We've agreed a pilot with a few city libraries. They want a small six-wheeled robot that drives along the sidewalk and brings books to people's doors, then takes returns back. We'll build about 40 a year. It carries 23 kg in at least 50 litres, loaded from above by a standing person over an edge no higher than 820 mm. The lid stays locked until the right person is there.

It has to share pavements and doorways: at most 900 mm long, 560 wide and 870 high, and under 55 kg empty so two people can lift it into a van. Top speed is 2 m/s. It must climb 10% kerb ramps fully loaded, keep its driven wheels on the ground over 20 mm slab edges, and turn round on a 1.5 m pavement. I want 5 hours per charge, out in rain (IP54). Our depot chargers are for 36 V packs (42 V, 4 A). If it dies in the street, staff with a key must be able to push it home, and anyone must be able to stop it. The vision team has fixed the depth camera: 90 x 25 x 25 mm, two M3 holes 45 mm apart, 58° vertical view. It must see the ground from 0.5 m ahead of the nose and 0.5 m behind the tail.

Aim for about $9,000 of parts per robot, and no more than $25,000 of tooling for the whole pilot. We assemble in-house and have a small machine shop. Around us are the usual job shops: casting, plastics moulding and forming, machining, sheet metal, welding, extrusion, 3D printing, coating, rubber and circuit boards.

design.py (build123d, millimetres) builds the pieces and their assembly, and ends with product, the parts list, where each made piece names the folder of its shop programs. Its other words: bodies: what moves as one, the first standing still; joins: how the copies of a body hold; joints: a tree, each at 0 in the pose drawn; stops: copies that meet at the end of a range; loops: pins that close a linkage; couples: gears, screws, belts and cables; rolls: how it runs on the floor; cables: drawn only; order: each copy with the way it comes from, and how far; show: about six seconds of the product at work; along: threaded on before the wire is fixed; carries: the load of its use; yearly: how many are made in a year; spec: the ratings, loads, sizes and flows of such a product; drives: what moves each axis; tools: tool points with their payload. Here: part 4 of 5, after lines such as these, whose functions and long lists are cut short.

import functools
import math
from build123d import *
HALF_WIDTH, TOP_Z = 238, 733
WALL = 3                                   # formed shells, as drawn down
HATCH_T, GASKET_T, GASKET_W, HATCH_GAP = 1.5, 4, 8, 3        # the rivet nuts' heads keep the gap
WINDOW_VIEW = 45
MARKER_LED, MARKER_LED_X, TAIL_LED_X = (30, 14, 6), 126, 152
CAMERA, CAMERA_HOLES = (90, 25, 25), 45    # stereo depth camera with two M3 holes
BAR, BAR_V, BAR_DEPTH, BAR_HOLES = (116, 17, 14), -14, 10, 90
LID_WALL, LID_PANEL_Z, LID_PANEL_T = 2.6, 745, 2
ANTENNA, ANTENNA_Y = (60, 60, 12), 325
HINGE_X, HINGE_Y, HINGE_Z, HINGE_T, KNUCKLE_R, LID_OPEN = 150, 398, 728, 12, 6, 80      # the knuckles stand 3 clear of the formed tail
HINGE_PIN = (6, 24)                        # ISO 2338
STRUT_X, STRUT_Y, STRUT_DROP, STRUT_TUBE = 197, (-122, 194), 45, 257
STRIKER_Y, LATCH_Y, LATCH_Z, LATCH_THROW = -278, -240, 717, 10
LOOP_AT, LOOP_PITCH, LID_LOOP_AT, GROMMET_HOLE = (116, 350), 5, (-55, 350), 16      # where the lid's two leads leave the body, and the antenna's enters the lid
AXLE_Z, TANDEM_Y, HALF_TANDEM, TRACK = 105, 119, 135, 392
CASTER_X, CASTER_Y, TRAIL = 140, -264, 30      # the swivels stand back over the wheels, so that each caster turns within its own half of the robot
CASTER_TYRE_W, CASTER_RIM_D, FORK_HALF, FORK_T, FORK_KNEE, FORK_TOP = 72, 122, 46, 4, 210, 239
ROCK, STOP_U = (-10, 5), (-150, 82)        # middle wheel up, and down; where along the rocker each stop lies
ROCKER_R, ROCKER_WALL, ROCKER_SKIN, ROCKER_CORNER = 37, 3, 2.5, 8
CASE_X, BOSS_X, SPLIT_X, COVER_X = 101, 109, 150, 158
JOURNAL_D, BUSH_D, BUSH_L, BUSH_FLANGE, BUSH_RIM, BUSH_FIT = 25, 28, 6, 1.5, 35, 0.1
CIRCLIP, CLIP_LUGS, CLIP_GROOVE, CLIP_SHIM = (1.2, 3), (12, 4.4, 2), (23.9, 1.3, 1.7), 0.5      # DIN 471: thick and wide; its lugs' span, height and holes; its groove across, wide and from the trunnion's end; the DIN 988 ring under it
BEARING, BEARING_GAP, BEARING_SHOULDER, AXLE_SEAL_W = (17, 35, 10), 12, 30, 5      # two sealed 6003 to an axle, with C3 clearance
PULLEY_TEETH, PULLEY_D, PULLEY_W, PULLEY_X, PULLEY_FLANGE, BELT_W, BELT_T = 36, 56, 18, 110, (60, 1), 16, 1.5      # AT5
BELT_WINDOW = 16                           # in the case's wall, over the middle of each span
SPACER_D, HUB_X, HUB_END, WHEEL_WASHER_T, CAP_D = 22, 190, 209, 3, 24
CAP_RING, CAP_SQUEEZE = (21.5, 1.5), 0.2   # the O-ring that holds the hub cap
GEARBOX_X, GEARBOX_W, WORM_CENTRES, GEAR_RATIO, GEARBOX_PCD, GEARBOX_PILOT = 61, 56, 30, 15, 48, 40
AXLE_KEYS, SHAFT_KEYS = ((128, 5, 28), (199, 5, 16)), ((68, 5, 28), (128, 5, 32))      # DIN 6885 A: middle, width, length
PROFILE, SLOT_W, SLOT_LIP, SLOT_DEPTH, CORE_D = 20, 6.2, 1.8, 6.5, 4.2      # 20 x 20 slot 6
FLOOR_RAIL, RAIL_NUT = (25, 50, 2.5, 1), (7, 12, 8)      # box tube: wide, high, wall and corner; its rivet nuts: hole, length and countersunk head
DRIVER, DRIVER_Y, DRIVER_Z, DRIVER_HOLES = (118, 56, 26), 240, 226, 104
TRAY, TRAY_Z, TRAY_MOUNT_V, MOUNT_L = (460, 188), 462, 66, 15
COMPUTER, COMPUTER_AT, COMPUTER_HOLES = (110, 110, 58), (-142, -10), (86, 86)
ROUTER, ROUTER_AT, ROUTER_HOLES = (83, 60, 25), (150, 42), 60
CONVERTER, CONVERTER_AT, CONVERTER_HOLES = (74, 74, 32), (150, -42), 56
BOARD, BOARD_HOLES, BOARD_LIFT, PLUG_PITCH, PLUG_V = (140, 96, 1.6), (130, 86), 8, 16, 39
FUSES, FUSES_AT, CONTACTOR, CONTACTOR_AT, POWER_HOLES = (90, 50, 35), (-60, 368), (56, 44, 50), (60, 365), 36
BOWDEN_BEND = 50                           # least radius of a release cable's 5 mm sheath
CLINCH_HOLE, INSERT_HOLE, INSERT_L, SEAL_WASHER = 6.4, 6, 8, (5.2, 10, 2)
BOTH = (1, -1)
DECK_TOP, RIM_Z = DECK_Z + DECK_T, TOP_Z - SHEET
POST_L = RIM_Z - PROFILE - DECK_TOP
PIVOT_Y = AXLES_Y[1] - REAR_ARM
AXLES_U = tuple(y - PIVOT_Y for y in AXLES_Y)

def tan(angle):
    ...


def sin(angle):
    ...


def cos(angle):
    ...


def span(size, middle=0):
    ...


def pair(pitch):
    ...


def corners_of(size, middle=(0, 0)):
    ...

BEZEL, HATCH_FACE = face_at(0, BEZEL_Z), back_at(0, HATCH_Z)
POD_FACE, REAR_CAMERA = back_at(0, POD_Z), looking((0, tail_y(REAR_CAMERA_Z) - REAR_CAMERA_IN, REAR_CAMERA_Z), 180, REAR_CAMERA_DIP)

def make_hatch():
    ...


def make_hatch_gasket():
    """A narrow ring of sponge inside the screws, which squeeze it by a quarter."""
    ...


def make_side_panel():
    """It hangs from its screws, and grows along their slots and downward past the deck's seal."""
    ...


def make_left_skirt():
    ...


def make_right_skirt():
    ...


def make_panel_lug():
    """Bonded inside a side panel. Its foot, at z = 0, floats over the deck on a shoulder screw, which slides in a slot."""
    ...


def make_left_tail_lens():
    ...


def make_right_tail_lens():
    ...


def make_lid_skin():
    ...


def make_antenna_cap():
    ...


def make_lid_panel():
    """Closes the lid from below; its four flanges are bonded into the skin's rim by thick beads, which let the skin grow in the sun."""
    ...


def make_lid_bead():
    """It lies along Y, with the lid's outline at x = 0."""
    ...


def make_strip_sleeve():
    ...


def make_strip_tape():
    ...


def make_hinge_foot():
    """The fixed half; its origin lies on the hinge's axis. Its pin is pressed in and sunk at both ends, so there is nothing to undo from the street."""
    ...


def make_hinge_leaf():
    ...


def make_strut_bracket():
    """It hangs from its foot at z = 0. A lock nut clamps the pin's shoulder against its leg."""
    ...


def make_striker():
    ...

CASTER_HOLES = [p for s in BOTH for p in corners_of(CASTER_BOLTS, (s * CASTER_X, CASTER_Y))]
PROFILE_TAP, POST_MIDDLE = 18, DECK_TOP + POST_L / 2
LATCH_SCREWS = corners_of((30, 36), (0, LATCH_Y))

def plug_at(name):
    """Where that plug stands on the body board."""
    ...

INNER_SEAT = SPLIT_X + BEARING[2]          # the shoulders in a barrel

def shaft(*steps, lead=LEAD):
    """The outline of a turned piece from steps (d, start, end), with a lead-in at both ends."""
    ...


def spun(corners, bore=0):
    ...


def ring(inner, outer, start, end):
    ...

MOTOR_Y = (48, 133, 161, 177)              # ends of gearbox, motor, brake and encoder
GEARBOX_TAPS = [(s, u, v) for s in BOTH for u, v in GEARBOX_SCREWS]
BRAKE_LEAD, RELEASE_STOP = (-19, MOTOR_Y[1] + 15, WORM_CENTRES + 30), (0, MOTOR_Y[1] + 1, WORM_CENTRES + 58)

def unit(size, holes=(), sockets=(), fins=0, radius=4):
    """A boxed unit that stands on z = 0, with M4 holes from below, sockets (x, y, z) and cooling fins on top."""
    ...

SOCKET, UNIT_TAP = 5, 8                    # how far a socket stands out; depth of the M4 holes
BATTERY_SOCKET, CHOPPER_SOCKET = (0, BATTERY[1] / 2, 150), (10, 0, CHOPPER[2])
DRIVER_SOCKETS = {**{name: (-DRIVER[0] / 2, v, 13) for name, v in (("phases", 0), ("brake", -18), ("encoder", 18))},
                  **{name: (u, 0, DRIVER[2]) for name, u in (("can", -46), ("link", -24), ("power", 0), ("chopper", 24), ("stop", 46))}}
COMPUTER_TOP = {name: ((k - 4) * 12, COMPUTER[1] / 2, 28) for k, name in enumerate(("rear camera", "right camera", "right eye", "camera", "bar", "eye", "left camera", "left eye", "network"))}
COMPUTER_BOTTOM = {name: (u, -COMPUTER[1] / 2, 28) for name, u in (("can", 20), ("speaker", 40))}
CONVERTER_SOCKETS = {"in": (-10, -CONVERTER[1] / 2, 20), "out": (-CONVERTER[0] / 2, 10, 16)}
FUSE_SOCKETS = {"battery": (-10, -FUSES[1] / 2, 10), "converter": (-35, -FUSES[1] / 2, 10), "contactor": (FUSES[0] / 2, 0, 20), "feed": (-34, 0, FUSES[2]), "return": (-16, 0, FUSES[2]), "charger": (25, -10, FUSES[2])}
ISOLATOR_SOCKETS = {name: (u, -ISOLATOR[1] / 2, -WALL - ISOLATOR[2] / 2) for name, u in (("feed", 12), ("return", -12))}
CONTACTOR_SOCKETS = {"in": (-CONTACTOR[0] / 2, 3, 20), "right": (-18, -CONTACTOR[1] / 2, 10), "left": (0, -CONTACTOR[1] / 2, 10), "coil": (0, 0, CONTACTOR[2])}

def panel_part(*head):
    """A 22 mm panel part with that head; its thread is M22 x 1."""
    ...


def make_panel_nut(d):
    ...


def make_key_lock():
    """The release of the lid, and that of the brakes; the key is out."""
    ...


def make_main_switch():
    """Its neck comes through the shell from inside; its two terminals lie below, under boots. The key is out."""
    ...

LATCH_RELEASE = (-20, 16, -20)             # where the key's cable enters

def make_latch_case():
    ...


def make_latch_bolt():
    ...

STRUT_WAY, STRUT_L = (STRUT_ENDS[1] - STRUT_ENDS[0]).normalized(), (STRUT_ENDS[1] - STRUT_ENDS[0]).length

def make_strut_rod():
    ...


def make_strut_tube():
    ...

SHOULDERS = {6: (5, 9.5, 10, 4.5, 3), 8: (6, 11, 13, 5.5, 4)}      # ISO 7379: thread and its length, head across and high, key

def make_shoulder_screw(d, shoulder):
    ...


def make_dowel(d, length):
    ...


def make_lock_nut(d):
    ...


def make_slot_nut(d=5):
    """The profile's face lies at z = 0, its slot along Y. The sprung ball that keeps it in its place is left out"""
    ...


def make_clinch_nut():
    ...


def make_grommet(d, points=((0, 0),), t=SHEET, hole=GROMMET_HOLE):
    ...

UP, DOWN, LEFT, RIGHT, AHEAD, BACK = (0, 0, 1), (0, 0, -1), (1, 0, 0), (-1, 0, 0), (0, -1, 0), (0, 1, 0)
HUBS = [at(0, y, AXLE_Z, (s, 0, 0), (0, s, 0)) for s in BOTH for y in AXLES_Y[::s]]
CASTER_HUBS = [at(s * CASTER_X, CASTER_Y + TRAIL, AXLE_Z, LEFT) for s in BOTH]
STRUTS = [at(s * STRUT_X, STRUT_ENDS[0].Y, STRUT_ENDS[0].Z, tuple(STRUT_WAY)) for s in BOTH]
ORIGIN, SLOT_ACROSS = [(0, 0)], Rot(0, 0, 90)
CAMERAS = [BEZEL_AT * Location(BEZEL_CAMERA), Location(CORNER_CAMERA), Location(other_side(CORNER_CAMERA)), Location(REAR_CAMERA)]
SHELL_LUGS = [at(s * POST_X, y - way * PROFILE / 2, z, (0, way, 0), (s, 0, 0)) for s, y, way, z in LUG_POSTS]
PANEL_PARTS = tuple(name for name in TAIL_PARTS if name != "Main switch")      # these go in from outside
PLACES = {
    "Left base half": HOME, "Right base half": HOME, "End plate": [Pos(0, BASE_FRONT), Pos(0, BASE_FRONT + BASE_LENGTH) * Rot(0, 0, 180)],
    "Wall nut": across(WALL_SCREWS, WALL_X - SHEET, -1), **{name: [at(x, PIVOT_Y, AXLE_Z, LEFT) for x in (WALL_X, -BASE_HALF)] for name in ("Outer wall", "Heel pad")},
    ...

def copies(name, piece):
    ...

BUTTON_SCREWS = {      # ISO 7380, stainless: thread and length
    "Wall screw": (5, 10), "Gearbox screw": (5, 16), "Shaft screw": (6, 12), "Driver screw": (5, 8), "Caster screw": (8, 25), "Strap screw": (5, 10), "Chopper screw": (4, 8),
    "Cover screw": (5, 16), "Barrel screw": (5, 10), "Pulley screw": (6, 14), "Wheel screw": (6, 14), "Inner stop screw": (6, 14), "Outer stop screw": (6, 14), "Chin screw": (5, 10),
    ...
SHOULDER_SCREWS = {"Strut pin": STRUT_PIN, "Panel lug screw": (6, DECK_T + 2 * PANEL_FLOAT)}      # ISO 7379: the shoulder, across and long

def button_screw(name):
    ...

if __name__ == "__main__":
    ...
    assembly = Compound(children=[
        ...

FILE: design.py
        *copies("Left tail lens", make_left_tail_lens()),  # Left tail lens
        *copies("Right tail lens", make_right_tail_lens()),  # Right tail lens
        *copies("Marker module", unit(MARKER_LED, radius=1)),  # Marker module
        *copies("Main switch", make_main_switch()),  # Main switch
        *copies("Face nut", spun(shaft((29, 0, 5)), 22)),  # Face nut
        *copies("Lid key", make_key_lock()),  # Lid key
        *copies("Brake release", make_key_lock()),  # Brake release
        *copies("Stop button", panel_part((14.5, 0), (14.5, 10), (10, 10), (10, 16), (20, 16), (20, 26, 6), (0, 29))),  # Stop button
        *copies("Charge socket", panel_part((14.5, 0), (14.5, 6, 1), (12, 6), (12, 10, 2), (0, 10))),  # Charge socket
        *copies("Panel nut", make_panel_nut(22)),  # Panel nut
        *copies("Rivet nut", spun([(3.5, -11), (3.5, 0), (5, 0), (5, HATCH_GAP)], 5)),  # Rivet nut
        *copies("Hatch gasket", make_hatch_gasket()),  # Hatch gasket
        *copies("Hatch", make_hatch()),  # Hatch
        *copies("Hatch screw", button_screw("Hatch screw")),  # Hatch screw
        *copies("Side panel", make_side_panel()),  # Side panel
        *copies("Left skirt", make_left_skirt()),  # Left skirt
        *copies("Right skirt", make_right_skirt()),  # Right skirt
        *copies("Panel lug", make_panel_lug()),  # Panel lug
        *copies("Panel insert", ring(5, INSERT_HOLE, -INSERT_L, 0)),  # Panel insert
        *copies("Panel lug screw", make_shoulder_screw(*SHOULDER_SCREWS["Panel lug screw"])),  # Panel lug screw
        *copies("Panel slot nut", make_slot_nut(3)),  # Panel slot nut
        *copies("Panel screw", button_screw("Panel screw")),  # Panel screw
        *copies("Lid skin", make_lid_skin()),  # Lid skin
        *copies("Lid panel", make_lid_panel()),  # Lid panel
        *copies("Lid bead", make_lid_bead()),  # Lid bead
        *copies("Antenna cap", make_antenna_cap()),  # Antenna cap
        *copies("Antenna", unit(ANTENNA, radius=10)),  # Antenna
        *copies("Strip sleeve", make_strip_sleeve()),  # Strip sleeve
        *copies("Strip tape", make_strip_tape()),  # Strip tape
        *copies("Lid nut", make_clinch_nut()),  # Lid nut
        *copies("Leaf screw", button_screw("Leaf screw")),  # Leaf screw
        *copies("Lid bracket screw", button_screw("Lid bracket screw")),  # Lid bracket screw
        *copies("Hinge foot", make_hinge_foot()),  # Hinge foot
        *copies("Hinge leaf", make_hinge_leaf()),  # Hinge leaf
        *copies("Foot screw", button_screw("Foot screw")),  # Foot screw
        *copies("Hinge pin", make_dowel(*HINGE_PIN)),  # Hinge pin
        *copies("Strut bracket", make_strut_bracket()),  # Strut bracket
        *copies("Rim bracket screw", button_screw("Rim bracket screw")),  # Rim bracket screw
        *copies("Strut rod", make_strut_rod()),  # Strut rod
        *copies("Strut tube", make_strut_tube()),  # Strut tube
        *copies("Strut pin", make_shoulder_screw(*SHOULDER_SCREWS["Strut pin"])),  # Strut pin
        *copies("Strut nut", make_lock_nut(6)),  # Strut nut
        *copies("Rim grommet", make_grommet(3, pair(LOOP_PITCH))),  # Rim grommet
        *copies("Lid grommet", make_grommet(3)),  # Lid grommet
        *copies("Striker", make_striker()),  # Striker
        *copies("Latch case", make_latch_case()),  # Latch case
        *copies("Latch bolt", make_latch_bolt()),  # Latch bolt
        *copies("Latch screw", button_screw("Latch screw")),  # Latch screw
    ])


# ---- The product ----

def every(*names):
    return [f"{name}-{k + 1}" for name in names for k in range(len(PLACES[name]))]


def share(k, parts, *names):
    """Of each of these pieces, the k-th of so many equal shares of its copies."""
    return [copy for name in names for n in [len(PLACES[name]) // parts] for copy in every(name)[k * n:(k + 1) * n]]


def joined(how, many, few):
    """Each copy of one piece joined to the copy of the other that it belongs to."""
    first, second = every(many), every(few)
    return [[copy, second[k * len(second) // len(first)], how] for k, copy in enumerate(first)]


def made(material, finish, folder=None, **more):
    return {"material": material, "finish": finish, "folder": folder, **more}


def bought(name, finish, material, grams, threads=(), **more):
    return {"bought": name, "finish": finish, "material": material, "grams": grams, **({"threads": list(threads)} if threads else {}), **more}


PITCH = {3: 0.5, 4: 0.7, 5: 0.8, 6: 1, 8: 1.25, 19: 1, 22: 1}


def thread(d, start, end, male=False):
    return {"male": male, "d": d, "pitch": PITCH[d], "from": list(start), "to": list(end)}


def taps(d, points, z0, z1):
    return [thread(d, (u, v, z0), (u, v, z1)) for u, v in points]


WHITE, BLACK, DARK, RED = "#f4f4f4 plastic", "#1d1d1f plastic", "#232325 paint", "#c01820 plastic"
SHEET_ALU, ALU, PROFILE_ALU, STAINLESS = "aluminium 5052-H32", "aluminium 6061-T6", "aluminium 6063-T6", "stainless steel 304"
GEARMOTOR = "brushless servo motor 36 V 200 W 3000 rpm with spring brake, brake release lever, encoder and worm gearbox 15:1"
CASTER = f"swivel castor 8 inch, pneumatic 2.80/2.50-4, {TRAIL} mm offset, sealed double ball race with damping grease, 6201 bearings, 110 kg"
STRUT = "gas strut 15/6, 80 N, 210 stroke, 515 long, eye ends, end damping"
LATCH = "gear-motor slam latch 12 V 2 A, 120 N, 10 mm throw, hardened bolt, spring return, status contact, lever for a release cable"
DEPTH_CAMERA, LAMP, STRIP = "stereo depth camera USB 3, 5 V 2 W", "sealed LED lamp 4 inch, 12 V 4 W", "self-adhesive LED strip in silicone sleeve, 12 V 8 W"

PIECES = {
    "Nose shell": made("ASA", WHITE), "Tail shell": made("ASA", WHITE), "Side panel": made("ASA", WHITE), "Left skirt": made("ASA", WHITE), "Right skirt": made("ASA", WHITE),
    "Lid skin": made("ASA", "#262628 plastic"), "Antenna cap": made("PA12", WHITE), "Cargo tub": made("HDPE", "#55585c plastic"),
    **{name: made("PA12", BLACK) for name in ("Band centre", "Left band corner", "Right band corner", "Bezel", "Rear pod", "Shell lug", "Panel lug", "Left gutter", "Right gutter", "Striker cup")}, "Hub cap": made("acetal (POM)", BLACK),
    **{name: made("resin", RED) for name in ("Left lens", "Right lens", "Left tail lens", "Right tail lens")},
    **{name: made(SHEET_ALU, DARK) for name in ("Deck", "Left base half", "Right base half", "End plate", "Splash guard", "Lid panel")}, "Outer wall": made(ALU, DARK),
    "Rim plate": made(SHEET_ALU, "white paint"), "Hatch": made(SHEET_ALU, "white paint"), "Tray": made(SHEET_ALU, "aluminium"), "Battery strap": made(SHEET_ALU, "aluminium"),
    "Strut bracket": made(STAINLESS, "stainless steel"), "Striker": made(STAINLESS, "stainless steel"),
    **{name: made(STAINLESS, "stainless steel", "end_washer") for name in ("Shaft washer", "Inner stop washer", "Outer stop washer")}, **{name: made(STAINLESS, "stainless steel") for name in ("Pulley washer", "Wheel washer")},
    "Hatch gasket": made("foam", "black rubber"), "Battery pad": made("foam", "black rubber"), "Battery cradle": made("foam", "black rubber"), "Stop sleeve": made("rubber EPDM", "black rubber"), "Heel pad": made("TPU", "black rubber"),
    "Post": made(PROFILE_ALU, "aluminium", threads=taps(5, ORIGIN, POST_L / 2, POST_L / 2 - PROFILE_TAP) + taps(5, ORIGIN, -POST_L / 2, PROFILE_TAP - POST_L / 2)),
    "Cross rail": made(PROFILE_ALU, "aluminium"), "Side rail": made(PROFILE_ALU, "aluminium"), "Floor rail": made(ALU, "aluminium"), "Caster saddle": made(ALU, "aluminium"),
    **{name: made(ALU, "black anodised aluminium") for name in ("Rocker case", "Rocker cover", "Axle barrel", "Lift handle")}, "Stop spacer": made(ALU, "anodised aluminium"),
    **{name: made(ALU, "#1c1c1e paint") for name in ("Wheel", "Hinge foot", "Hinge leaf")},
    **{name: made("stainless steel 303", "stainless steel") for name in ("Trunnion", "Pivot pin", "Wheel spacer")},
    "Axle": made("steel C45", "zinc steel"), "Drive shaft": made("steel C45", "zinc steel"), "Body board": made("FR4", "green"),

    "Gearbox": bought(GEARMOTOR, "aluminium", "aluminium A380", 480, [thread(5, (s * GEARBOX_W / 2, u, v), (s * (GEARBOX_W / 2 - 11), u, v)) for s, u, v in GEARBOX_TAPS]),
    "Worm wheel": bought(GEARMOTOR, "brass", "phosphor bronze", 290), "Motor rotor": bought(GEARMOTOR, "steel", "steel C45", 380), "Motor stator": bought(GEARMOTOR, "black paint", "electrical steel M400-50A", 680),
    "Motor brake": bought(GEARMOTOR, "zinc steel", "mild steel S235", 270), "Motor encoder": bought(GEARMOTOR, BLACK, "PA6-GF30", 30),
    "Caster plate": bought(CASTER, "zinc steel", "mild steel S235", 480), "Caster fork": bought(CASTER, "zinc steel", "mild steel S235", 620), "Caster axle": bought(CASTER, "zinc steel", "bolt steel 23MnB4", 140),
    "Caster hub": bought(CASTER, "chrome", "steel DC01", 380), "Caster tyre": bought(CASTER, "black rubber", "rubber NR", 480), "Caster bearing": bought(CASTER, "steel", "bearing steel 100Cr6", 37),
    "Drive tyre": bought("flat-free block-tread tyre 210 x 50", "black rubber", "rubber NR", 520),
    **{f"{side} bearing {part}": {"bought": "BEARING 6003"} for side in ("Case", "Cover") for part in ("race", "cone")}, **{f"Shaft bearing {part}": {"bought": "BEARING 6802"} for part in ("race", "cone")},
    "Axle seal": bought(f"radial shaft seal DIN 3760 AS {SPACER_D} x {BEARING[1]} x {AXLE_SEAL_W}, NBR, stainless spring", "black rubber", "rubber NBR", 4),
    **{name: bought(f"flanged polymer bush {JOURNAL_D} x {BUSH_D} x {BUSH_L}", "#4a4a4a plastic", "acetal (POM)", 2) for name in ("Case bush", "Cover bush")},
    "Circlip": bought(f"circlip DIN 471 {JOURNAL_D} x {CIRCLIP[0]}", "blackened steel", "spring steel", 1.9, flexible=True),
    "Trunnion shim": bought(f"shim ring DIN 988 {JOURNAL_D} x {BUSH_RIM} x {CLIP_SHIM}", "steel", "spring steel", 1.8),
    "Shaft bush": bought("PTFE-lined plain bush 18 x 20 x 15, ISO 3547", "brass", "phosphor bronze", 7),
    "Drive pulley": bought("timing pulley AT5, 36 teeth, for a 16 belt, one flange, bore 15 with keyway", "aluminium", "aluminium 7075-T6", 110),
    "Axle pulley": bought("timing pulley AT5, 36 teeth, for a 16 belt, no flanges, bore 17 with hub and keyway", "aluminium", "aluminium 7075-T6", 125),
    **{name: bought(f"high-power timing belt {BELT_W} AT5 {2 * abs(u) + 5 * PULLEY_TEETH}, steel cords", "#c9c3a8 rubber", "TPU", grams) for name, u, grams in zip(("Belt", "Rear belt"), AXLES_U, (34, 17))},
    "Dowel": {"bought": "ISO2338 5x16"}, "Post pin": {"bought": "ISO2338 6x10"}, "Hinge pin": {"bought": "ISO2338 6x24", "finish": "stainless steel"},
    "Axle shim": bought("ground distance ring 17 x 22 x 4", "steel", "steel C45", 5), "Bearing spacer": bought("ground distance ring 17 x 22 x 12", "steel", "steel C45", 14),
    "Shaft spacer": bought("ground distance ring 15 x 17 x 2", "steel", "steel C45", 0.8), "Bearing washer": bought("heavy washer DIN 7349 6.4 x 17 x 3", "zinc steel", "steel C45", 4.6),
    **{name: bought(f"parallel key DIN 6885 A {w} x {w} x {length}", "steel", "steel C45", round(w * w * length / 130)) for name, (_, w, length) in zip(("Gearbox key", "Drive key", "Pulley key", "Wheel key"), SHAFT_KEYS + AXLE_KEYS)},
    "Battery": bought("lithium-ion battery pack 36 V 20 Ah 30 A, 40 cells 21700, IP65, with protection board, thermistor and sealed socket", "#27408b plastic", "ABS V0", 3500),
    "Motor driver": bought("brushless servo driver 24-48 V 10 A, 25 A peak, CAN, safe torque off input that also drops its brake output", DARK, ALU, 210, taps(5, pair(DRIVER_HOLES), 0, UNIT_TAP)),
    "Chopper": bought("brake chopper 45 V with resistor, 200 W for 10 s", "aluminium", ALU, 200, taps(4, pair(POWER_HOLES), 0, UNIT_TAP)),
    "Fuse block": bought("fuse block 58 V: 25 A main, 7.5 A converter, 5 A charger", BLACK, "PA6-GF30 V0", 130, taps(4, pair(POWER_HOLES), 0, UNIT_TAP)),
    "Contactor": bought("contactor 48 V DC 50 A with 22 ohm precharge stage and mirror contact, coil 12 V 3 W", BLACK, "PA6-GF30 V0", 190, taps(4, pair(POWER_HOLES), 0, UNIT_TAP)),
    "Computer": bought("embedded graphics computer 12 V 35 W with heat sink, inertial unit, CAN and USB", DARK, ALU, 680, taps(4, corners_of(COMPUTER_HOLES), 0, UNIT_TAP)),
    "Router": bought("LTE and Wi-Fi router with GNSS receiver, 12 V 4 W", "aluminium", ALU, 125, taps(4, pair(ROUTER_HOLES), 0, UNIT_TAP)),
    "Converter": bought("DC/DC converter 36 V to 12 V 15 A", "aluminium", ALU, 290, taps(4, pair(CONVERTER_HOLES), 0, UNIT_TAP)),
    "Antenna": bought("adhesive LTE, Wi-Fi and GNSS antenna", BLACK, "ASA", 55),
    "Fan": bought("fan 60 mm 12 V 1.5 W", BLACK, "PBT-GF30", 35), "Vent filter": bought("splash-proof filter for a 60 mm fan, mat under a snap-off guard", BLACK, "PP", 8),
    "Fan guard": bought("finger guard for a 60 mm fan", BLACK, "PA6", 3), "Trunking": bought("self-adhesive mini trunking 38 x 16", "grey plastic", "PVC", 36),
    "Speaker": bought("waterproof speaker 50 mm 8 ohm 2 W", BLACK, "ABS", 45),
    "Depth camera": bought(DEPTH_CAMERA, "aluminium", ALU, 68, taps(3, pair(CAMERA_HOLES), -CAMERA[2], 4.5 - CAMERA[2])), "Camera window": bought(DEPTH_CAMERA, "#18181c plastic", "PC", 4),
    "Bar sensor": bought("time-of-flight sensor bar USB, 5 V 2 W", "#55585a plastic", "PC", 40, taps(3, pair(BAR_HOLES), -BAR[2], 4.5 - BAR[2])),
    "Eye": bought("wide-angle bullet camera USB, 5 V 0.6 W", "#2c2c30 plastic", "PC", 14),
    "Button": bought("push button 19 mm IP67, 12 V", "#6a6a6c plastic", "PA6", 12, [thread(19, (0, 0, 0), (0, 0, -12), True)]), "Button nut": bought("panel nut M19 x 1", BLACK, "PA6", 1, taps(19, ORIGIN, 0, 3)),
    **{name: bought(what, finish, "PA6-GF30 V0", 55, [thread(22, (0, 0, 0), (0, 0, -14), True)]) for name, what, finish in (
        ("Stop button", "emergency stop button 22 mm IP65, two normally closed contacts, 24 V 3 A", RED),
        ("Charge socket", "charge socket 22 mm IP67 with cap, 42 V 5 A", BLACK), ("Lid key", "key cylinder 22 mm IP65 that pulls a Bowden cable, 15 mm stroke", "chrome"),
        ("Brake release", "key cylinder 22 mm IP65 that pulls two Bowden cables, 15 mm stroke, key trapped while turned, normally closed contact", "chrome"))},
    "Main switch": bought("key-operated DC battery isolator IEC 60947-3, 60 V 63 A, IP65, M22 neck, two M6 terminals", BLACK, "PA6-GF30 V0", 200, [thread(22, (0, 0, 6), (0, 0, -WALL), True)]),
    "Face nut": bought("round face nut M22 x 1 with seal", BLACK, "PA6", 2, taps(22, ORIGIN, 0, 5)),
    "Panel nut": bought("panel nut M22 x 1", BLACK, "PA6", 2, taps(22, ORIGIN, 0, 3)),
    "Lamp housing": bought(LAMP, "#c4c4c6 plastic", "PC", 90), "Lamp array": bought(LAMP, "#ffffff plastic", "PC", 30), "Marker module": bought("sealed LED module, red, 12 V 0.5 W", "white plastic", "PC", 4),
    "Strip sleeve": bought(STRIP, "#b9b9bb rubber", "silicone", 75), "Strip tape": bought(STRIP, "#ffffff plastic", "silicone", 30),
    "Lid seal": bought("self-adhesive EPDM bulb seal 8 x 15, 40 N a metre, joined to a ring", "black rubber", "rubber EPDM", 80), "Tub trim": bought("EPDM edge trim with a lip", "black rubber", "rubber EPDM", 90),
    **{name: bought("self-adhesive closed-cell sponge tape 3 x 3", "black rubber", "foam", grams) for name, grams in (("Deck seal", 4), ("Rim seal", 1), ("Camera seal", 0.3), ("Bar seal", 0.4))},
    **{name: bought("self-adhesive closed-cell sponge tape 6 x 4", "#e4e4e4 rubber", "foam", 2) for name in ("Nose seal", "Tail seal")},
    "Cap ring": {"bought": f"ORING {CAP_RING[0]}x{CAP_RING[1]}"},
    **{name: bought(f"slit sealing grommet 16 for {leads}, 2 mm sheet", "black rubber", "rubber EPDM", 1) for name, leads in (("Rim grommet", "two 3 mm cables"), ("Lid grommet", "a 3 mm cable"))},
    "Drain grommet": bought("sealing grommet 16 / 12 for 3 mm sheet", "black rubber", "rubber EPDM", 1), "Drain valve": bought("slit drain plug 8 for 2 mm sheet", "black rubber", "rubber EPDM", 0.5),
    **{name: bought("PVC tube 10 x 12, cut to length", "grey plastic", "PVC", 20) for name in ("Gutter tube", "Cup tube")},
    "Belt plug": bought(f"blanking grommet {BELT_WINDOW} for a {ROCKER_WALL} mm wall", "black rubber", "rubber EPDM", 1.5),
    "Lid bead": bought("bead of elastic MS polymer adhesive, 4 x 6", "black rubber", "silicone", 4), "Tub washer": bought("bonded sealing washer M5, stainless and EPDM", "stainless steel", STAINLESS, 1),
    "Strut rod": bought(STRUT, "chrome", "steel C45", 65), "Strut tube": bought(STRUT, "black paint", "mild steel S235", 105),
    "Latch case": bought(LATCH, "zinc steel", "steel DC01", 220, taps(4, [(x, y - LATCH_Y) for x, y in LATCH_SCREWS], RIM_Z - LATCH_Z, RIM_Z - LATCH_Z - 5)), "Latch bolt": bought(LATCH, "stainless steel", "stainless steel 420", 30),

    **{name: bought(f"shoulder screw ISO 7379 {d} x {length:g}, M{m}", "stainless steel", STAINLESS, 7 if d == 6 else 11, [thread(m, (0, 0, -length), (0, 0, -length - tip), True)])
       for name, (d, length) in SHOULDER_SCREWS.items() for m, tip, *_ in [SHOULDERS[d]]},
    "Rubber mount": bought("rubber mount 15 x 15, M5 stud and socket", "black rubber", "rubber NR", 8, [thread(5, (0, 0, 0), (0, 0, -5.5), True), thread(5, (0, 0, MOUNT_L), (0, 0, MOUNT_L - 7))]),
    "Rivet nut": bought("closed rivet nut M5, 3 mm spacer head", "aluminium", SHEET_ALU, 1, taps(5, ORIGIN, HATCH_GAP, -11)),
    "Rail nut": bought("steel rivet nut M5, small countersunk head, grip 0.5 to 3", "zinc steel", "cold-heading steel C10C", 2, taps(5, ORIGIN, 0, -RAIL_NUT[1])),
    **{name: bought(f"slot nut M{d} with sprung ball for slot 6", "zinc steel", "mild steel S235", 2, taps(d, ORIGIN, -0.4, -5.2)) for name in PLACES if name.endswith("slot nut") for d in [3 if "Panel" in name else 5]},
    **{name: {"bought": "CLINCH M5"} for name in ("Wall nut", "Strap nut", "Chin nut", "Guard nut", "Foot nut", "Rim nut", "Lid nut")},
    **{name: {"bought": f"ISO7380 M{d}x{length}", "finish": "blackened steel" if name in ("Wall screw", "Outer stop screw", "Panel screw", "Caster screw", "Fan screw", "Outlet screw") else "stainless steel"} for name, (d, length) in BUTTON_SCREWS.items()},
    "Shell screw": {"bought": "ISO4762 M5x30"}, "Cross rail screw": {"bought": "ISO4762 M5x25"}, "Bezel screw": {"bought": "TAPPING 2.9x16"},
    "Wall washer": bought("heavy washer DIN 7349 5.3 x 15 x 2", "blackened steel", "steel C45", 2.4), "Strut nut": {"bought": "ISO7040 M6", "finish": "stainless steel"}, "Caster washer": {"bought": "ISO7089 M8"}, "Shell washer": {"bought": "ISO7089 M5"},
    "Caster nut": {"bought": "ISO7040 M8"}, "Deck unit nut": {"bought": "ISO10511 M4"},
    "Standoff": {"bought": "STANDOFF M3x10"}, "Shell insert": {"bought": "INSERT M5x8"}, "Panel insert": {"bought": "INSERT M5x8"},
}
for name, piece in PIECES.items():
    if "folder" in piece:
        piece["folder"] = piece["folder"] or name.lower().replace(" ", "_")

HANDS, WHEELS = ("left", "right"), ("left middle wheel", "left rear wheel", "right rear wheel", "right middle wheel")
SEAM_SEALS = ("Nose seal", "Tail seal")
WHEEL_PARTS = ("Axle", "Axle pulley", "Pulley key", "Axle shim", "Case bearing cone", "Bearing spacer", "Cover bearing cone", "Wheel spacer", "Wheel key", "Wheel", "Drive tyre", "Wheel washer", "Wheel screw", "Hub cap", "Cap ring")
BODIES = {"frame": ["Deck-1"], "latch": ["Latch bolt-1"],
          "lid": every("Lid skin", "Lid panel", "Lid bead", "Antenna cap", "Antenna", "Strip sleeve", "Strip tape", "Lid nut", "Leaf screw", "Lid bracket screw", "Hinge leaf", "Striker", "Lid grommet", "Lid seal")
          + share(1, 2, "Strut bracket", "Strut pin", "Strut nut"),
          **{wheel: share(k, 4, *WHEEL_PARTS) for k, wheel in enumerate(WHEELS)}}
JOINTS, COUPLES, LOOPS, STOPPED, DRIVES = [], [], [], [], []


def hinge(name, carrier, point, axis=LEFT, **more):
    JOINTS.append({"name": name, "type": "hinge", "on": carrier, "moves": name, "at": list(point), "axis": list(axis), **more})


for k, (hand, s) in enumerate(zip(HANDS, BOTH)):
    n = k + 1
    BODIES[f"{hand} caster"] = share(k, 2, "Caster fork", "Caster axle")
    BODIES[f"{hand} caster wheel"] = share(k, 2, "Caster hub", "Caster tyre", "Caster bearing")
    BODIES[f"{hand} rocker"] = share(k, 2, "Rocker case", "Rocker cover", "Case bush", "Pivot pin", "Dowel", "Cover screw", "Axle barrel", "Barrel screw", "Axle seal",
                                     "Case bearing race", "Cover bearing race", "Shaft bearing race", "Belt", "Rear belt", "Belt plug")
    BODIES[f"{hand} drive"] = share(k, 2, "Worm wheel", "Drive shaft", "Gearbox key", "Drive key", "Shaft washer", "Shaft screw", "Drive pulley", "Pulley washer", "Shaft spacer", "Shaft bearing cone", "Bearing washer", "Pulley screw")
    BODIES[f"{hand} rotor"] = [f"Motor rotor-{n}"]
    hinge(f"{hand} caster", "frame", (s * CASTER_X, CASTER_Y, FORK_TOP), UP)
    hinge(f"{hand} caster wheel", f"{hand} caster", CASTER_HUBS[k].position)
    hinge(f"{hand} rocker", "frame", (s * BOSS_X, PIVOT_Y, AXLE_Z), range=list(ROCK), holds_by="load")      # uneven ground swings it
    hinge(f"{hand} drive", "frame", (s * GEARBOX_X, PIVOT_Y, AXLE_Z))
    hinge(f"{hand} rotor", "frame", (s * GEARBOX_X, PIVOT_Y - MOTOR_Y[0], AXLE_Z + WORM_CENTRES), AHEAD)
    COUPLES.append({"follows": f"{hand} rotor", "drive": f"{hand} drive", "ratio": GEAR_RATIO, "between": [f"Motor rotor-{n}", f"Worm wheel-{n}"], "unit": True})
    # The peak is 733 N in one belt, whose teeth bear 840. The drivers ramp at 1.5 m/s2; loaded, the casters would lift at 4.3
    DRIVES.append({"joint": f"{hand} drive", "by": [f"Motor stator-{n}", f"Motor rotor-{n}"], "rated": 7.2, "peak": 21, "speed": 1200, "brake": True})
    for j in (2 * k, 2 * k + 1):
        belt, pulley = ("Rear belt", 2 * n - 1) if "rear" in WHEELS[j] else ("Belt", 2 * n)
        hinge(WHEELS[j], f"{hand} rocker", (HUBS[j] * Pos(0, 0, INNER_SEAT)).position)
        COUPLES.append({"follows": WHEELS[j], "drive": f"{hand} drive", "between": [f"Axle pulley-{j + 1}", f"Drive pulley-{pulley}"], "belt": f"{belt}-{n}"})
    STOPPED += [{"joint": f"{hand} rocker", "at": angle, "between": [f"Rocker case-{n}", sleeve]} for angle, sleeve in zip(ROCK, share(k, 2, "Stop sleeve"))]
# The struts' inner stops end the lid's swing. They lift the lid from about 15 degrees on and hold it open with 33 N m; shut, they lie past centre
hinge("lid", "frame", (HINGE_X, HINGE_Y, HINGE_Z), RIGHT, range=[0, LID_OPEN], after={"latch": LATCH_THROW}, holds_by=["Strut tube-1", "Strut rod-1"])
for k, hand in enumerate(HANDS):
    rod_body, tube_body, along = f"{hand} strut rod", f"{hand} strut tube", lambda length: list((STRUTS[k] * Pos(0, 0, length)).position)
    BODIES[rod_body], BODIES[tube_body] = share(k, 2, "Strut rod"), share(k, 2, "Strut tube")
    hinge(rod_body, "frame", along(0))
    JOINTS.append({"name": tube_body, "type": "slide", "on": rod_body, "moves": tube_body, "at": along(STRUT_L - STRUT_TUBE), "axis": list(STRUT_WAY)})
    LOOPS.append({"between": [tube_body, "lid"], "at": along(STRUT_L), "axis": list(LEFT)})
    STOPPED.append({"joint": "lid", "at": LID_OPEN, "between": BODIES[rod_body] + BODIES[tube_body]})
# The seal presses the striker on the bolt with about 20 N. Dry, and with a hand lifting the lid by 45 N more, drawing the bolt takes about 80 N
JOINTS.append({"name": "latch", "type": "slide", "on": "frame", "moves": "latch", "at": [0, LATCH_Y, LATCH_Z], "axis": list(BACK), "range": [0, LATCH_THROW]})
DRIVES.append({"joint": "latch", "by": ["Latch case-1", "Latch bolt-1"], "rated": 120, "peak": 120, "speed": 35})

# Screws in metal that have no lock nut get medium threadlocker, the pivot pins retaining compound, the joints of the rockers' covers and the base's flanges a bead of sealant, and the barrels' spigots and the trunnions' shims grease
# "glue" is structural adhesive on lugs, skirts, heel pads and tyres, silicone on lamps, lenses, band, bezel, pod and drains, and their own backing on tapes, strip and trunking
JOINS = [
    *joined("weld", "Right base half", "Left base half"), *joined("weld", "End plate", "Left base half"), *joined("weld", "End plate", "Right base half"),      # TIG, from outside
    *[[nut, "End plate-1" if place.position.Y < TANDEM_Y else "End plate-2", "press"] for nut, place in zip(every("Wall nut"), PLACES["Wall nut"])],
    *[[valve, f"{hand.title()} base half-1", "press"] for k, hand in enumerate(HANDS) for valve in share(k, 2, "Drain valve")],
    *[join for pair_of in (("Chin nut", "Deck"), ("Guard nut", "Deck"), ("Strap nut", "Deck"), ("Post pin", "Deck"), ("Drain grommet", "Deck"), ("Foot nut", "Rim plate"), ("Rim nut", "Rim plate"), ("Lid nut", "Lid panel"), ("Standoff", "Tray"),
                           ("Shell insert", "Shell lug"), ("Panel insert", "Panel lug"), ("Case bush", "Rocker case"), ("Cover bush", "Outer wall"), ("Dowel", "Rocker case"), ("Belt plug", "Rocker case"), ("Shaft bush", "Trunnion"),
                           ("Case bearing race", "Axle barrel"), ("Cover bearing race", "Axle barrel"), ("Case bearing cone", "Axle"), ("Cover bearing cone", "Axle"), ("Axle seal", "Axle barrel"), ("Hinge pin", "Hinge foot"),
                           ("Pivot pin", "Rocker cover"), ("Shaft bearing cone", "Drive shaft"),
                           ("Drive tyre", "Wheel"), ("Cap ring", "Hub cap"), ("Cap ring", "Wheel"), ("Tub trim", "Cargo tub"), ("Rim grommet", "Rim plate"), ("Lid grommet", "Lid panel")) for join in joined("press", *pair_of)],
    *joined("crimp", "Rivet nut", "Tail shell"), *joined("crimp", "Rail nut", "Floor rail"), *joined("snap", "Circlip", "Trunnion"),
    *[join for pair_of in (("Battery cradle", "Left base half"), ("Hatch gasket", "Hatch"), ("Heel pad", "Outer wall"), ("Panel lug", "Side panel"), ("Lid bead", "Lid panel"), ("Lid bead", "Lid skin"), ("Antenna cap", "Lid skin"),
                           ("Lid seal", "Lid panel"), ("Deck seal", "Deck"), ("Rim seal", "Rim plate"), ("Trunking", "Deck"), ("Bezel", "Band centre"), ("Left band corner", "Band centre"), ("Right band corner", "Band centre"),
                           ("Battery cradle", "Right base half"), ("Bar seal", "Bezel"), ("Drive tyre", "Wheel"), ("Striker cup", "Rim plate"), ("Cup tube", "Striker cup"),
                           ("Antenna", "Lid panel"), ("Strip sleeve", "Lid skin"), ("Left tail lens", "Tail shell"), ("Right tail lens", "Tail shell"), ("Rear pod", "Tail shell"),
                           *[(name, "Nose shell") for name in ("Band centre", "Left band corner", "Right band corner", "Lamp housing", "Left lens", "Right lens")]) for join in joined("glue", *pair_of)],
    *[[copy, shell, "glue"] for k, shell in enumerate(every("Nose shell", "Tail shell")) for copy in share(k, 2, "Shell lug") + every(SEAM_SEALS[k])],
    *[[*two, "glue"] for name, hosts in (("Camera seal", ("Bezel", "Left band corner", "Right band corner", "Rear pod")), ("Eye", ("Bezel", "Left band corner", "Right band corner")),
                                         ("Marker module", ("Left lens", "Right lens", "Left tail lens", "Right tail lens")), ("Side panel", ("Left skirt", "Right skirt")),
                                         ("Battery pad", ("Left base half", "Battery strap")), ("Gutter tube", ("Left gutter", "Right gutter"))) for two in zip(every(name), every(*hosts))],
]


def put(names, *path, **more):
    """A step: the way leads from the place outward, in one or several straight moves."""
    names = every(names) if names in list(PLACES) else [names] if isinstance(names, str) else names
    moves = [[round(c, 3) for c in Vector(move)] for move in path]
    return {"put": names, **({"path": moves} if moves else {}), **more}


def way(direction, length):
    return Vector(direction) * length


def axial(names, length, k=0, parts=1):
    """Steps that bring copies in along their own Z; those that point the same way go together."""
    steps = {}
    for name in names if isinstance(names, tuple) else (names,):
        for copy in share(k, parts, name):
            place = PLACES[name][int(copy.rpartition("-")[2]) - 1]
            steps.setdefault((name, tuple(round(c, 4) for c in Plane(place).z_dir)), []).append(copy)
    return [put(group, way(direction, length)) for (_, direction), group in steps.items()]


def aside(name, steps, *path, **more):
    return [{"group": name, "steps": steps}, put("@" + name, *path, **more)]


def gearmotor_steps(k):
    """The shaft's end enters the wall's hole at its top, so that the two shafts' inner screws pass each other."""
    out, of = Vector(BOTH[k], 0, 0), lambda *names: share(k, 2, *names)
    shaft_steps = [put(of("Drive shaft")), put(of("Gearbox key"), way(UP, 20))]
    steps = [put(of("Gearbox", "Worm wheel", "Motor rotor", "Motor stator", "Motor brake", "Motor encoder")), *aside(f"{HANDS[k]} shaft", shaft_steps, out * 80),
             *axial(("Shaft washer", "Shaft screw"), 30, k, 2), *aside(f"{HANDS[k]} trunnion", [put(of("Trunnion")), put(of("Shaft bush"), out * 20)], out * 80), put(of("Drive key"), way(UP, 30))]
    return [*aside(f"{HANDS[k]} gearmotor", steps, out * -56, way(UP, 7), out * -5, way(UP, 220)), *axial("Gearbox screw", 90, k, 2)]


def barrel_steps(j):
    """Each bearing is pressed in by its outer ring."""
    out, one = Vector(BOTH[j // 2], 0, 0), lambda *names: share(j, 4, *names)
    barrel = [put(one("Axle barrel")), put(one("Case bearing race", "Case bearing cone"), out * -20), put(one("Bearing spacer"), out * 40),
              put(one("Cover bearing race", "Cover bearing cone"), out * 30), put(one("Axle seal"), out * 20)]
    return [*aside(f"{WHEELS[j]} barrel", barrel, out * 20), *axial("Barrel screw", 50, j, 4)]


def axle_steps(j):
    """The pulley passes over the bearings' seat warm."""
    out, one = Vector(BOTH[j // 2], 0, 0), lambda *names: share(j, 4, *names)
    return aside(f"{WHEELS[j]} axle", [put(one("Axle")), put(one("Pulley key"), way(UP, 20)), put(one("Axle pulley"), out * 110), put(one("Axle shim"), out * 80)], out * 70)


def tandem_steps(k):
    """With this side up, the axles stand in the open case, up to 2 nearer the pivot than they will run, and the belts are meshed in view.
    The cover's bearings then slide down the axles' ends, and a stud in each end thread draws them onto their seat, by a sleeve on the inner rings.
    Led by the dowels, the pivot pin slides over the drive shaft's bearing. The barrels are turned until the belts sound right, and the windows are plugged."""
    out, of, hand = Vector(BOTH[k], 0, 0), lambda *names: share(k, 2, *names), HANDS[k]
    steps = aside(f"{hand} case", [put(of("Rocker case")), put(of("Case bush"), out * -20), put(of("Dowel"), out * 20)], out * 90) + axial(("Trunnion shim", "Circlip"), 70, k, 2)
    steps += axle_steps(2 * k) + axle_steps(2 * k + 1)
    steps += [put(copy, out * 110) for two in zip(of("Drive pulley"), of("Rear belt", "Belt")) for copy in two] + axial(("Pulley washer", "Shaft spacer"), 50, k, 2)
    steps += [put(of("Shaft bearing race", "Shaft bearing cone"), out * 50), *axial(("Bearing washer", "Pulley screw"), 50, k, 2)]
    steps += aside(f"{hand} cover", [put(of("Rocker cover")), put(of("Pivot pin"), out * 20), *barrel_steps(2 * k), *barrel_steps(2 * k + 1)], out * 90)
    steps += [*axial("Cover screw", 90, k, 2), put(of("Wheel spacer"), out * 80)]
    steps += [put(copy, Plane(place).z_dir * 20, out * 70) for copy, place in zip(every("Belt plug"), PLACES["Belt plug"]) if copy in of("Belt plug")]
    steps += aside(f"{hand} wall", [put(of("Outer wall")), put(of("Cover bush"), out * -20), put(of("Heel pad"), (0, 40, -15))], out * 50, way(DOWN, 10), out * 40)
    return steps + axial(("Outer stop washer", "Outer stop screw", "Wall washer", "Wall screw"), 80, k, 2)


def wheel_steps(j):
    out, one = Vector(BOTH[j // 2], 0, 0), lambda name: share(j, 4, name)
    return [put(one("Wheel key"), way(UP, 10), out * 60), *aside(WHEELS[j], [put(one("Wheel")), put(one("Drive tyre"), out * 60)], out * 90), *axial(("Wheel washer", "Wheel screw"), 50, j, 4),
            *aside(f"{WHEELS[j]} cap", [put(one("Hub cap")), put(one("Cap ring"), out * -10)], out * 50)]


def sensor_steps(k, carrier):
    """The bezel, a band corner or the rear pod, with its depth camera and, if it has one, its eye."""
    return [put(carrier), *axial("Camera seal", 80, k, 4), put(share(k, 4, "Depth camera", "Camera window"), Plane(CAMERAS[k]).z_dir * 80), *axial("Camera screw", 40, k, 4), *axial("Eye", 40, k, 3)]


def lens_steps(k, lens_name, inward):
    return aside(lens_name.lower(), [put(lens_name), *axial("Marker module", 20, k, 4)], inward * 30, way(BACK if k < 2 else AHEAD, 220))


def lug_steps(k):
    """The lugs of nose or tail, and the seals that run through their notches."""
    steps = [step for j in range(4 * k, 4 * k + 4) for step in aside(f"shell lug {j + 1}", [put(share(j, 8, "Shell lug")), *axial("Shell insert", 20, j, 8)], Plane(SHELL_LUGS[j]).z_dir * 80)]
    return steps + [put(SEAM_SEALS[k], way(BACK, 30 * BOTH[k]))]


def tucked(names, length, *rest):
    """Copies that come along their own Z for that length, after the other moves, which are given for the left side."""
    sided = lambda move, place: (move[0] * math.copysign(1, place.position.X), move[1], move[2])
    return [put(copy, Plane(place).z_dir * length, *[sided(move, place) for move in rest]) for name in names for copy, place in zip(every(name), PLACES[name])]


def panel_steps(k):
    out, of = Vector(BOTH[k], 0, 0), lambda name: share(k, 2, name)
    steps = [put(of("Side panel")), put(f"{HANDS[k].title()} skirt", out * 20), put(of("Panel lug"), out * -20), put(of("Panel insert"), way(DOWN, 70))]
    return aside(f"{HANDS[k]} side", steps, out * 60) + axial("Panel screw", 20, k, 2)


def slid_in(name, direction, length):
    """Slot nuts run into their slots from one end, the farthest first."""
    order = sorted(zip(every(name), PLACES[name]), key=lambda item: item[1].position.dot(Vector(direction)))
    return [put(copy, way(direction, length)) for copy, _ in order]


NOSE_IN, TAIL_IN_WAY = [Vector(-s * sin(WINDOW_VIEW), cos(WINDOW_VIEW), 0) for s in BOTH], [Vector(-s * sin(WINDOW_VIEW), -cos(WINDOW_VIEW), 0) for s in BOTH]
ORDER = [
    put("Left base half"), put("Right base half", way(RIGHT, 40)), put("End plate-1", way(AHEAD, 40)), put("End plate-2", way(BACK, 40)),
    *[put(nut, Plane(place).z_dir * 5, (0, math.copysign(30, TANDEM_Y - place.position.Y), 0), Plane(place).z_dir * -40) for nut, place in zip(every("Wall nut"), PLACES["Wall nut"])],
    *axial(("Drain valve", "Stop spacer", "Inner stop washer", "Inner stop screw", "Stop sleeve"), 80),
    *gearmotor_steps(0), *gearmotor_steps(1), put("Chopper", way(UP, 220)), put("Motor driver", way(UP, 90)), *axial(("Chopper screw", "Driver screw"), 80),
    put("Battery pad-1", way(UP, 220)), *[put(ring, way(UP, 220)) for ring in every("Battery cradle")],
    *aside("deck", [put("Deck"), *axial(("Chin nut", "Guard nut", "Strap nut", "Post pin", "Drain grommet"), 40),
                    *[step for k, hand in enumerate(HANDS) for step in aside(f"{hand} floor rail", [put(share(k, 2, "Floor rail")), *axial("Rail nut", 20, k, 2)], way(UP, 40))], *axial("Rail screw", 35),
                    put("Deck seal", in_place="wound"), *axial(("Post", "Post foot screw", "Trunking"), 40),
                    *axial(("Fan", "Fan guard", "Speaker", "Fuse block", "Contactor", "Vent filter", "Fan screw", "Outlet screw", "Speaker screw", "Power unit screw", "Deck unit nut"), 60), put("Splash guard", way(DOWN, 40)), *axial("Guard screw", 50)], way(UP, 80)),
    *axial("Base screw", 220), *tandem_steps(0), *tandem_steps(1),
    put("Battery", way(UP, 220)), *aside("strap", [put("Battery strap"), put("Battery pad-2", way(DOWN, 20))], way(UP, 40)), *axial("Strap screw", 40),
    put("Caster saddle", way(UP, 80)),
    *[put(share(k, 2, "Caster plate", "Caster fork", "Caster axle", "Caster hub", "Caster tyre", "Caster bearing"), way(DOWN, 10), way(AHEAD, 300)) for k in (0, 1)],
    *[put(screw, way(DOWN, 26), (0, math.copysign(40, y - CASTER_Y), 0), (math.copysign(50, x - math.copysign(CASTER_X, x)), 0, 0), way(AHEAD, 220)) for screw, (x, y) in zip(every("Caster screw"), CASTER_HOLES)],
    *axial(("Caster washer", "Caster nut"), 500),
    put("Lift handle-1", way(DOWN, 10), way(AHEAD, 200)), put("Lift handle-2", way(DOWN, 10), way(BACK, 200)), *axial("Handle screw", 80),
    *[step for j in range(4) for step in wheel_steps(j)],
    *slid_in("Tray slot nut", UP, 360), *axial("Rubber mount", 220),
    *aside("tray", [put("Tray"), put("Standoff", way(BACK, 20)), *axial(("Computer", "Router", "Converter", "Tray unit screw", "Body board", "Board screw"), 80)], way(AHEAD, 220)), *axial("Mount screw", 220),
    *aside("rim", [put("Cross rail"), *slid_in("Cross slot nut", LEFT, 400), *[put(rail, (30 * s, 0, 0)) for rail, s in zip(every("Side rail"), BOTH)], 
                   *slid_in("Side slot nut", BACK, 550), *slid_in("Panel slot nut", BACK, 550), *slid_in("Gutter slot nut", BACK, 550), *axial("Cross rail screw", 40),
                   *aside("rim plate", [put("Rim plate"), put("Rim seal", in_place="wound"), *axial(("Foot nut", "Rim nut", "Rim grommet"), 10), put(share(0, 2, "Strut bracket"), way(DOWN, 20)), *axial("Rim bracket screw", 70),
                                        put("Striker cup", way(DOWN, 20)), put(every("Latch case", "Latch bolt"), way(BACK, 20), way(DOWN, 20)), *axial("Latch screw", 20)], way(UP, 80)),
                   *axial("Rim screw", 20)], way(UP, 80)), *axial("Post head screw", 60), put("Cup tube", way(DOWN, 450)),
    *aside("nose", [put("Nose shell"),
                    *[step for k, name in ((1, "Left band corner"), (2, "Right band corner")) for step in aside(name.lower(), sensor_steps(k, name), NOSE_IN[k - 1] * 60, way(BACK, 200))],
                    *aside("band", [put("Band centre"), *aside("bezel", [*sensor_steps(0, "Bezel"), *axial(("Bar seal", "Bar sensor", "Bar screw", "Button"), 50), put("Button nut", BEZEL.z_dir * -60)], BEZEL.z_dir * -60), *axial("Bezel screw", 60)], way(BACK, 260)),
                    *[put(share(k, 2, "Lamp housing", "Lamp array"), BEZEL.z_dir * -260) for k in (0, 1)], *lens_steps(0, "Left lens", NOSE_IN[0]), *lens_steps(1, "Right lens", NOSE_IN[1]), *lug_steps(0)], way(AHEAD, 260)),
    *axial("Chin screw", 30),
    *aside("tail", [put("Tail shell"), *lens_steps(2, "Left tail lens", TAIL_IN_WAY[0]), *lens_steps(3, "Right tail lens", TAIL_IN_WAY[1]), *lug_steps(1),
                    *aside("pod", sensor_steps(3, "Rear pod"), POD_FACE.z_dir * -160), put("Main switch", HATCH_FACE.z_dir * -160),
                    *axial((*PANEL_PARTS, "Face nut", "Rivet nut"), 70), put("Panel nut", HATCH_FACE.z_dir * -160)], way(BACK, 180)),
    *tucked(("Shell washer", "Shell screw"), 40, (60, 0, 0)),
    put("Hinge foot", way(UP, 30)), *axial("Foot screw", 30), put("Cargo tub", way(UP, 480)), *axial(("Tub washer", "Tub screw"), 480), put("Tub trim", way(UP, 30)),
    *aside("lid", [put("Lid panel"), *axial(("Lid nut", "Lid grommet"), 10), put(every("Hinge leaf", "Striker", "Lid seal") + share(1, 2, "Strut bracket"), way(DOWN, 20)), *axial(("Leaf screw", "Lid bracket screw"), 70), put("Antenna", way(UP, 20)),
                   *aside("lid skin", [put("Lid skin"), put("Antenna cap", way(DOWN, 70))], way(UP, 40)), put("Lid bead", in_place="poured"), put(every("Strip sleeve", "Strip tape"), in_place="wound")],
           way(UP, 90), aside={"Latch bolt-1": [0, LATCH_THROW, 0]}),
    *axial("Hinge pin", 110),
    # The struts are fitted at their full length, with the lid open
    *[put(share(k, 2, "Strut rod", "Strut tube"), way(LEFT, 70 * s)) for k, s in enumerate(BOTH)],
    *[put(nut, way(DOWN, 40), way(LEFT, math.copysign(70, place.position.X))) for nut, place in zip(every("Strut nut"), PLACES["Strut nut"])], *axial("Strut pin", 70),
    *[put(f"{hand.title()} gutter", way(DOWN, 70), way(LEFT, 70 * s)) for hand, s in zip(HANDS, BOTH)], *tucked(("Gutter screw",), 40, (60, 0, 0)), put("Gutter tube", way(DOWN, 420)),
    *panel_steps(0), *panel_steps(1), *axial("Panel lug screw", 270),
    *aside("hatch", [put("Hatch"), put("Hatch gasket", HATCH_FACE.z_dir * -10)], HATCH_FACE.z_dir * 60), *axial("Hatch screw", 60),
]


LOOP_X, LOOP_Z = span(LOOP_PITCH, LOOP_AT[0]), (TOP_Z + 2, LID_PANEL_Z - 2)      # the lowest and highest that a lead lies between rim plate and lid


def cable(d, *corners, finish="black rubber", on_lid=0, bend=None):
    """A cable along straight runs, bent at each corner to the radius bend, or to three and a half diameters. Its last on_lid corners ride on the lid."""
    points = [Vector(c) for c in corners]
    body = lambda k: "lid" if k >= len(points) - on_lid else "frame"
    runs = [b - a for a, b in zip(points, points[1:])]
    through = [(body(0), points[0], runs[0])]
    for k, (before, after) in enumerate(zip(runs, runs[1:]), 1):
        reach = min((bend or 3.5 * d) * tan(before.get_angle(after) / 2) + 1, before.length * (0.95 if k == 1 else 0.49), after.length * (0.95 if k == len(runs) - 1 else 0.49))
        through += [(body(k), points[k] - before.normalized() * reach, before), (body(k), points[k] + after.normalized() * reach, after)]
    through.append((body(len(runs)), points[-1], runs[-1]))
    return {"d": d, "finish": finish, "through": [[name, [round(c, 2) for c in point], [round(c, 3) for c in run.normalized()]] for name, point, run in through]}


def port(name, point, outward, length, k=0, proud=SOCKET):
    """The two corners by which a cable leaves a socket of that copy."""
    return [(PLACES[name][k] * Pos(Vector(point) + Vector(outward) * reach)).position for reach in (proud, proud + length)]


def rear_of(name, depth, length, k=0, u=0):
    return port(name, (u, 0, -depth), DOWN, length, k, 0)


def plug(name, length):
    return port("Body board", (*plug_at(name), BOARD[2]), UP, length, proud=0)


def into(corners):
    return corners[::-1]


def fuse(name, outward, length):
    return port("Fuse block", FUSE_SOCKETS[name], outward, length)


def contactor(name, outward, length):
    return port("Contactor", CONTACTOR_SOCKETS[name], outward, length)


def driver(k, name, outward, length):
    return port("Motor driver", DRIVER_SOCKETS[name], outward, length, k)


def usb(name, length):
    return port("Computer", COMPUTER_TOP[name], BACK, length)


def marker(k, length):
    return port("Marker module", (0, 0, MARKER_LED[2]), UP, length, k, 0)


def duct(x, y, level=0):
    """A point in the room between deck and tub."""
    return x, y, DECK_TOP + PROFILE / 2 + level


def tail_part(name, length, u=0, v=0):
    return port(name, (u, v, -45), DOWN, length, proud=0)


# Supply rails
#   36 V (30 to 42), 4 mm2 to the contactor and 2.5 beyond: battery, 720 Wh > 25 A fuse > main switch, 63 A > back to the block > contactor > both drivers, each set to draw 11 A at most, and the chopper
#      A motor takes 6 A, and 18 A in its phases at the peak. The contactor charges the drivers through 22 ohm before it closes; the chopper burns what the motors return above 45 V
#   42 V, 4 A: charge socket > 5 A fuse > battery, also with the main switch off
#   12 V, 6.4 A, and 8.4 A while the latch pulls: 7.5 A fuse on the 36 V side > 15 A converter > body board, with a 12 A fuse > a fuse for each plug, which the converter can clear
#      Computer 4.2 A with its USB loads and speaker (6.3 A fuse), latch 2 (3), strip 0.7 (1.5); router and each lamp 0.3, stop circuit 0.3, fan and markers 0.3 together (1 each)
#   5 V: the computer's USB ports feed four depth cameras, the sensor bar and three eyes; one more USB lead goes to the body board's I2C bridge
# Each cable holds all the cores of its unit. The plugs' housings and the ties along the free runs are left out
# Each motor has three leads to its driver: phases, encoder with Hall tracks, and the brake, which the driver's brake output lifts.
# CAN runs from the computer to the right driver and on to the left one. The latch's contact and the front button are inputs of the body board.
# Stop circuit, two channels: body board's watchdog output > stop button > contactor coil, and 12 V > its second contact > the brake release's contact > a lead to each driver's safe torque off > back to the watchdog output.
#   The first cuts the supply; the second cuts the torque and closes the brakes. Button and watchdog each open both. The board reads the contactor's mirror contact, and won't start with a welded one.
# Without power: the operator's key lifts both brakes, so that the robot can be pushed, and comes out only when they are shut again; another cylinder draws the latch. Both pull Bowden cables.
# The lid's two leads have plugs under the rim plate, which pass the grommets' holes; the slit grommets go on afterwards. Their slack lies along the hinge.
CABLES = [
    cable(8, *port("Battery", BATTERY_SOCKET, BACK, 70), duct(0, 130), duct(-70, 200), fuse("battery", AHEAD, 1)[0], finish="red rubber"),
    *[cable(5, *fuse(name, UP, 40), (x, 362, 400), *into(port("Main switch", ISOLATOR_SOCKETS[name], AHEAD, 30)), finish="red rubber") for name, x in (("feed", -122), ("return", -110))],
    cable(5, *fuse("charger", UP, 50), (-130, 322, 370), *into(tail_part("Charge socket", 35))),
    cable(7, fuse("contactor", LEFT, 1)[0], contactor("in", RIGHT, 1)[0], finish="red rubber"),
    *[cable(7, *contactor(hand, AHEAD, 32), duct(s * 35, DRIVER_Y + 25), *into(driver(k, "power", UP, 29)), finish="red rubber") for k, (hand, s) in enumerate(zip(HANDS, BOTH))],
    cable(5, *driver(0, "chopper", UP, 50), *into(port("Chopper", CHOPPER_SOCKET, UP, 30)), finish="red rubber"),
    *[cable(7, *port("Motor stator", (0, MOTOR_Y[0] + 20, WORM_CENTRES + 46), UP, 25, k, 0), *into(driver(k, "phases", RIGHT, 24))) for k in (0, 1)],
    *[cable(3.5, *port("Motor brake", BRAKE_LEAD, UP, 44, k, 0), *into(driver(k, "brake", RIGHT, 70))) for k in (0, 1)],
    *[cable(4.5, *port("Motor encoder", (8.5, MOTOR_Y[2] + 6, WORM_CENTRES + 34), UP, 60, k, 0), *into(driver(k, "encoder", RIGHT, 70))) for k in (0, 1)],
    cable(4, driver(0, "link", UP, 1)[0], driver(1, "link", UP, 1)[0], finish="blue rubber"),
    *[cable(5, *port("Motor brake", RELEASE_STOP, AHEAD, 25, k, 0), (s * 22, 140, 195), (s * 22, 305, 195), (s * 22, 305, 360 - s * 15), *into(tail_part("Brake release", 62 - s * 5, s * 4)), finish="grey rubber", bend=BOWDEN_BEND)
      for k, s in enumerate(BOTH)],
    cable(5, *tail_part("Lid key", 25), (-182, 285, 630), (-182, LATCH_Y + LATCH_RELEASE[1], 630), *into(port("Latch case", LATCH_RELEASE, RIGHT, 60, proud=0)), finish="grey rubber", bend=BOWDEN_BEND),
    cable(4, *port("Computer", COMPUTER_BOTTOM["can"], AHEAD, 50), (-84, -232, 310), duct(-84, -232, -6.5), duct(-108, -155, -6.5), duct(-108, 150, -6.5), duct(-35, DRIVER_Y - 50, -6.5), *into(driver(1, "can", UP, 29)), finish="blue rubber"),
    cable(5, fuse("converter", AHEAD, 1)[0], duct(-95, -140), duct(70, -170), duct(70, -227), (70, -227, 320), *into(port("Converter", CONVERTER_SOCKETS["in"], AHEAD, 40)), finish="red rubber"),
    cable(5, *port("Converter", CONVERTER_SOCKETS["out"], RIGHT, 20), (80, -262, 430), *into(plug("supply", 45)), finish="red rubber"),
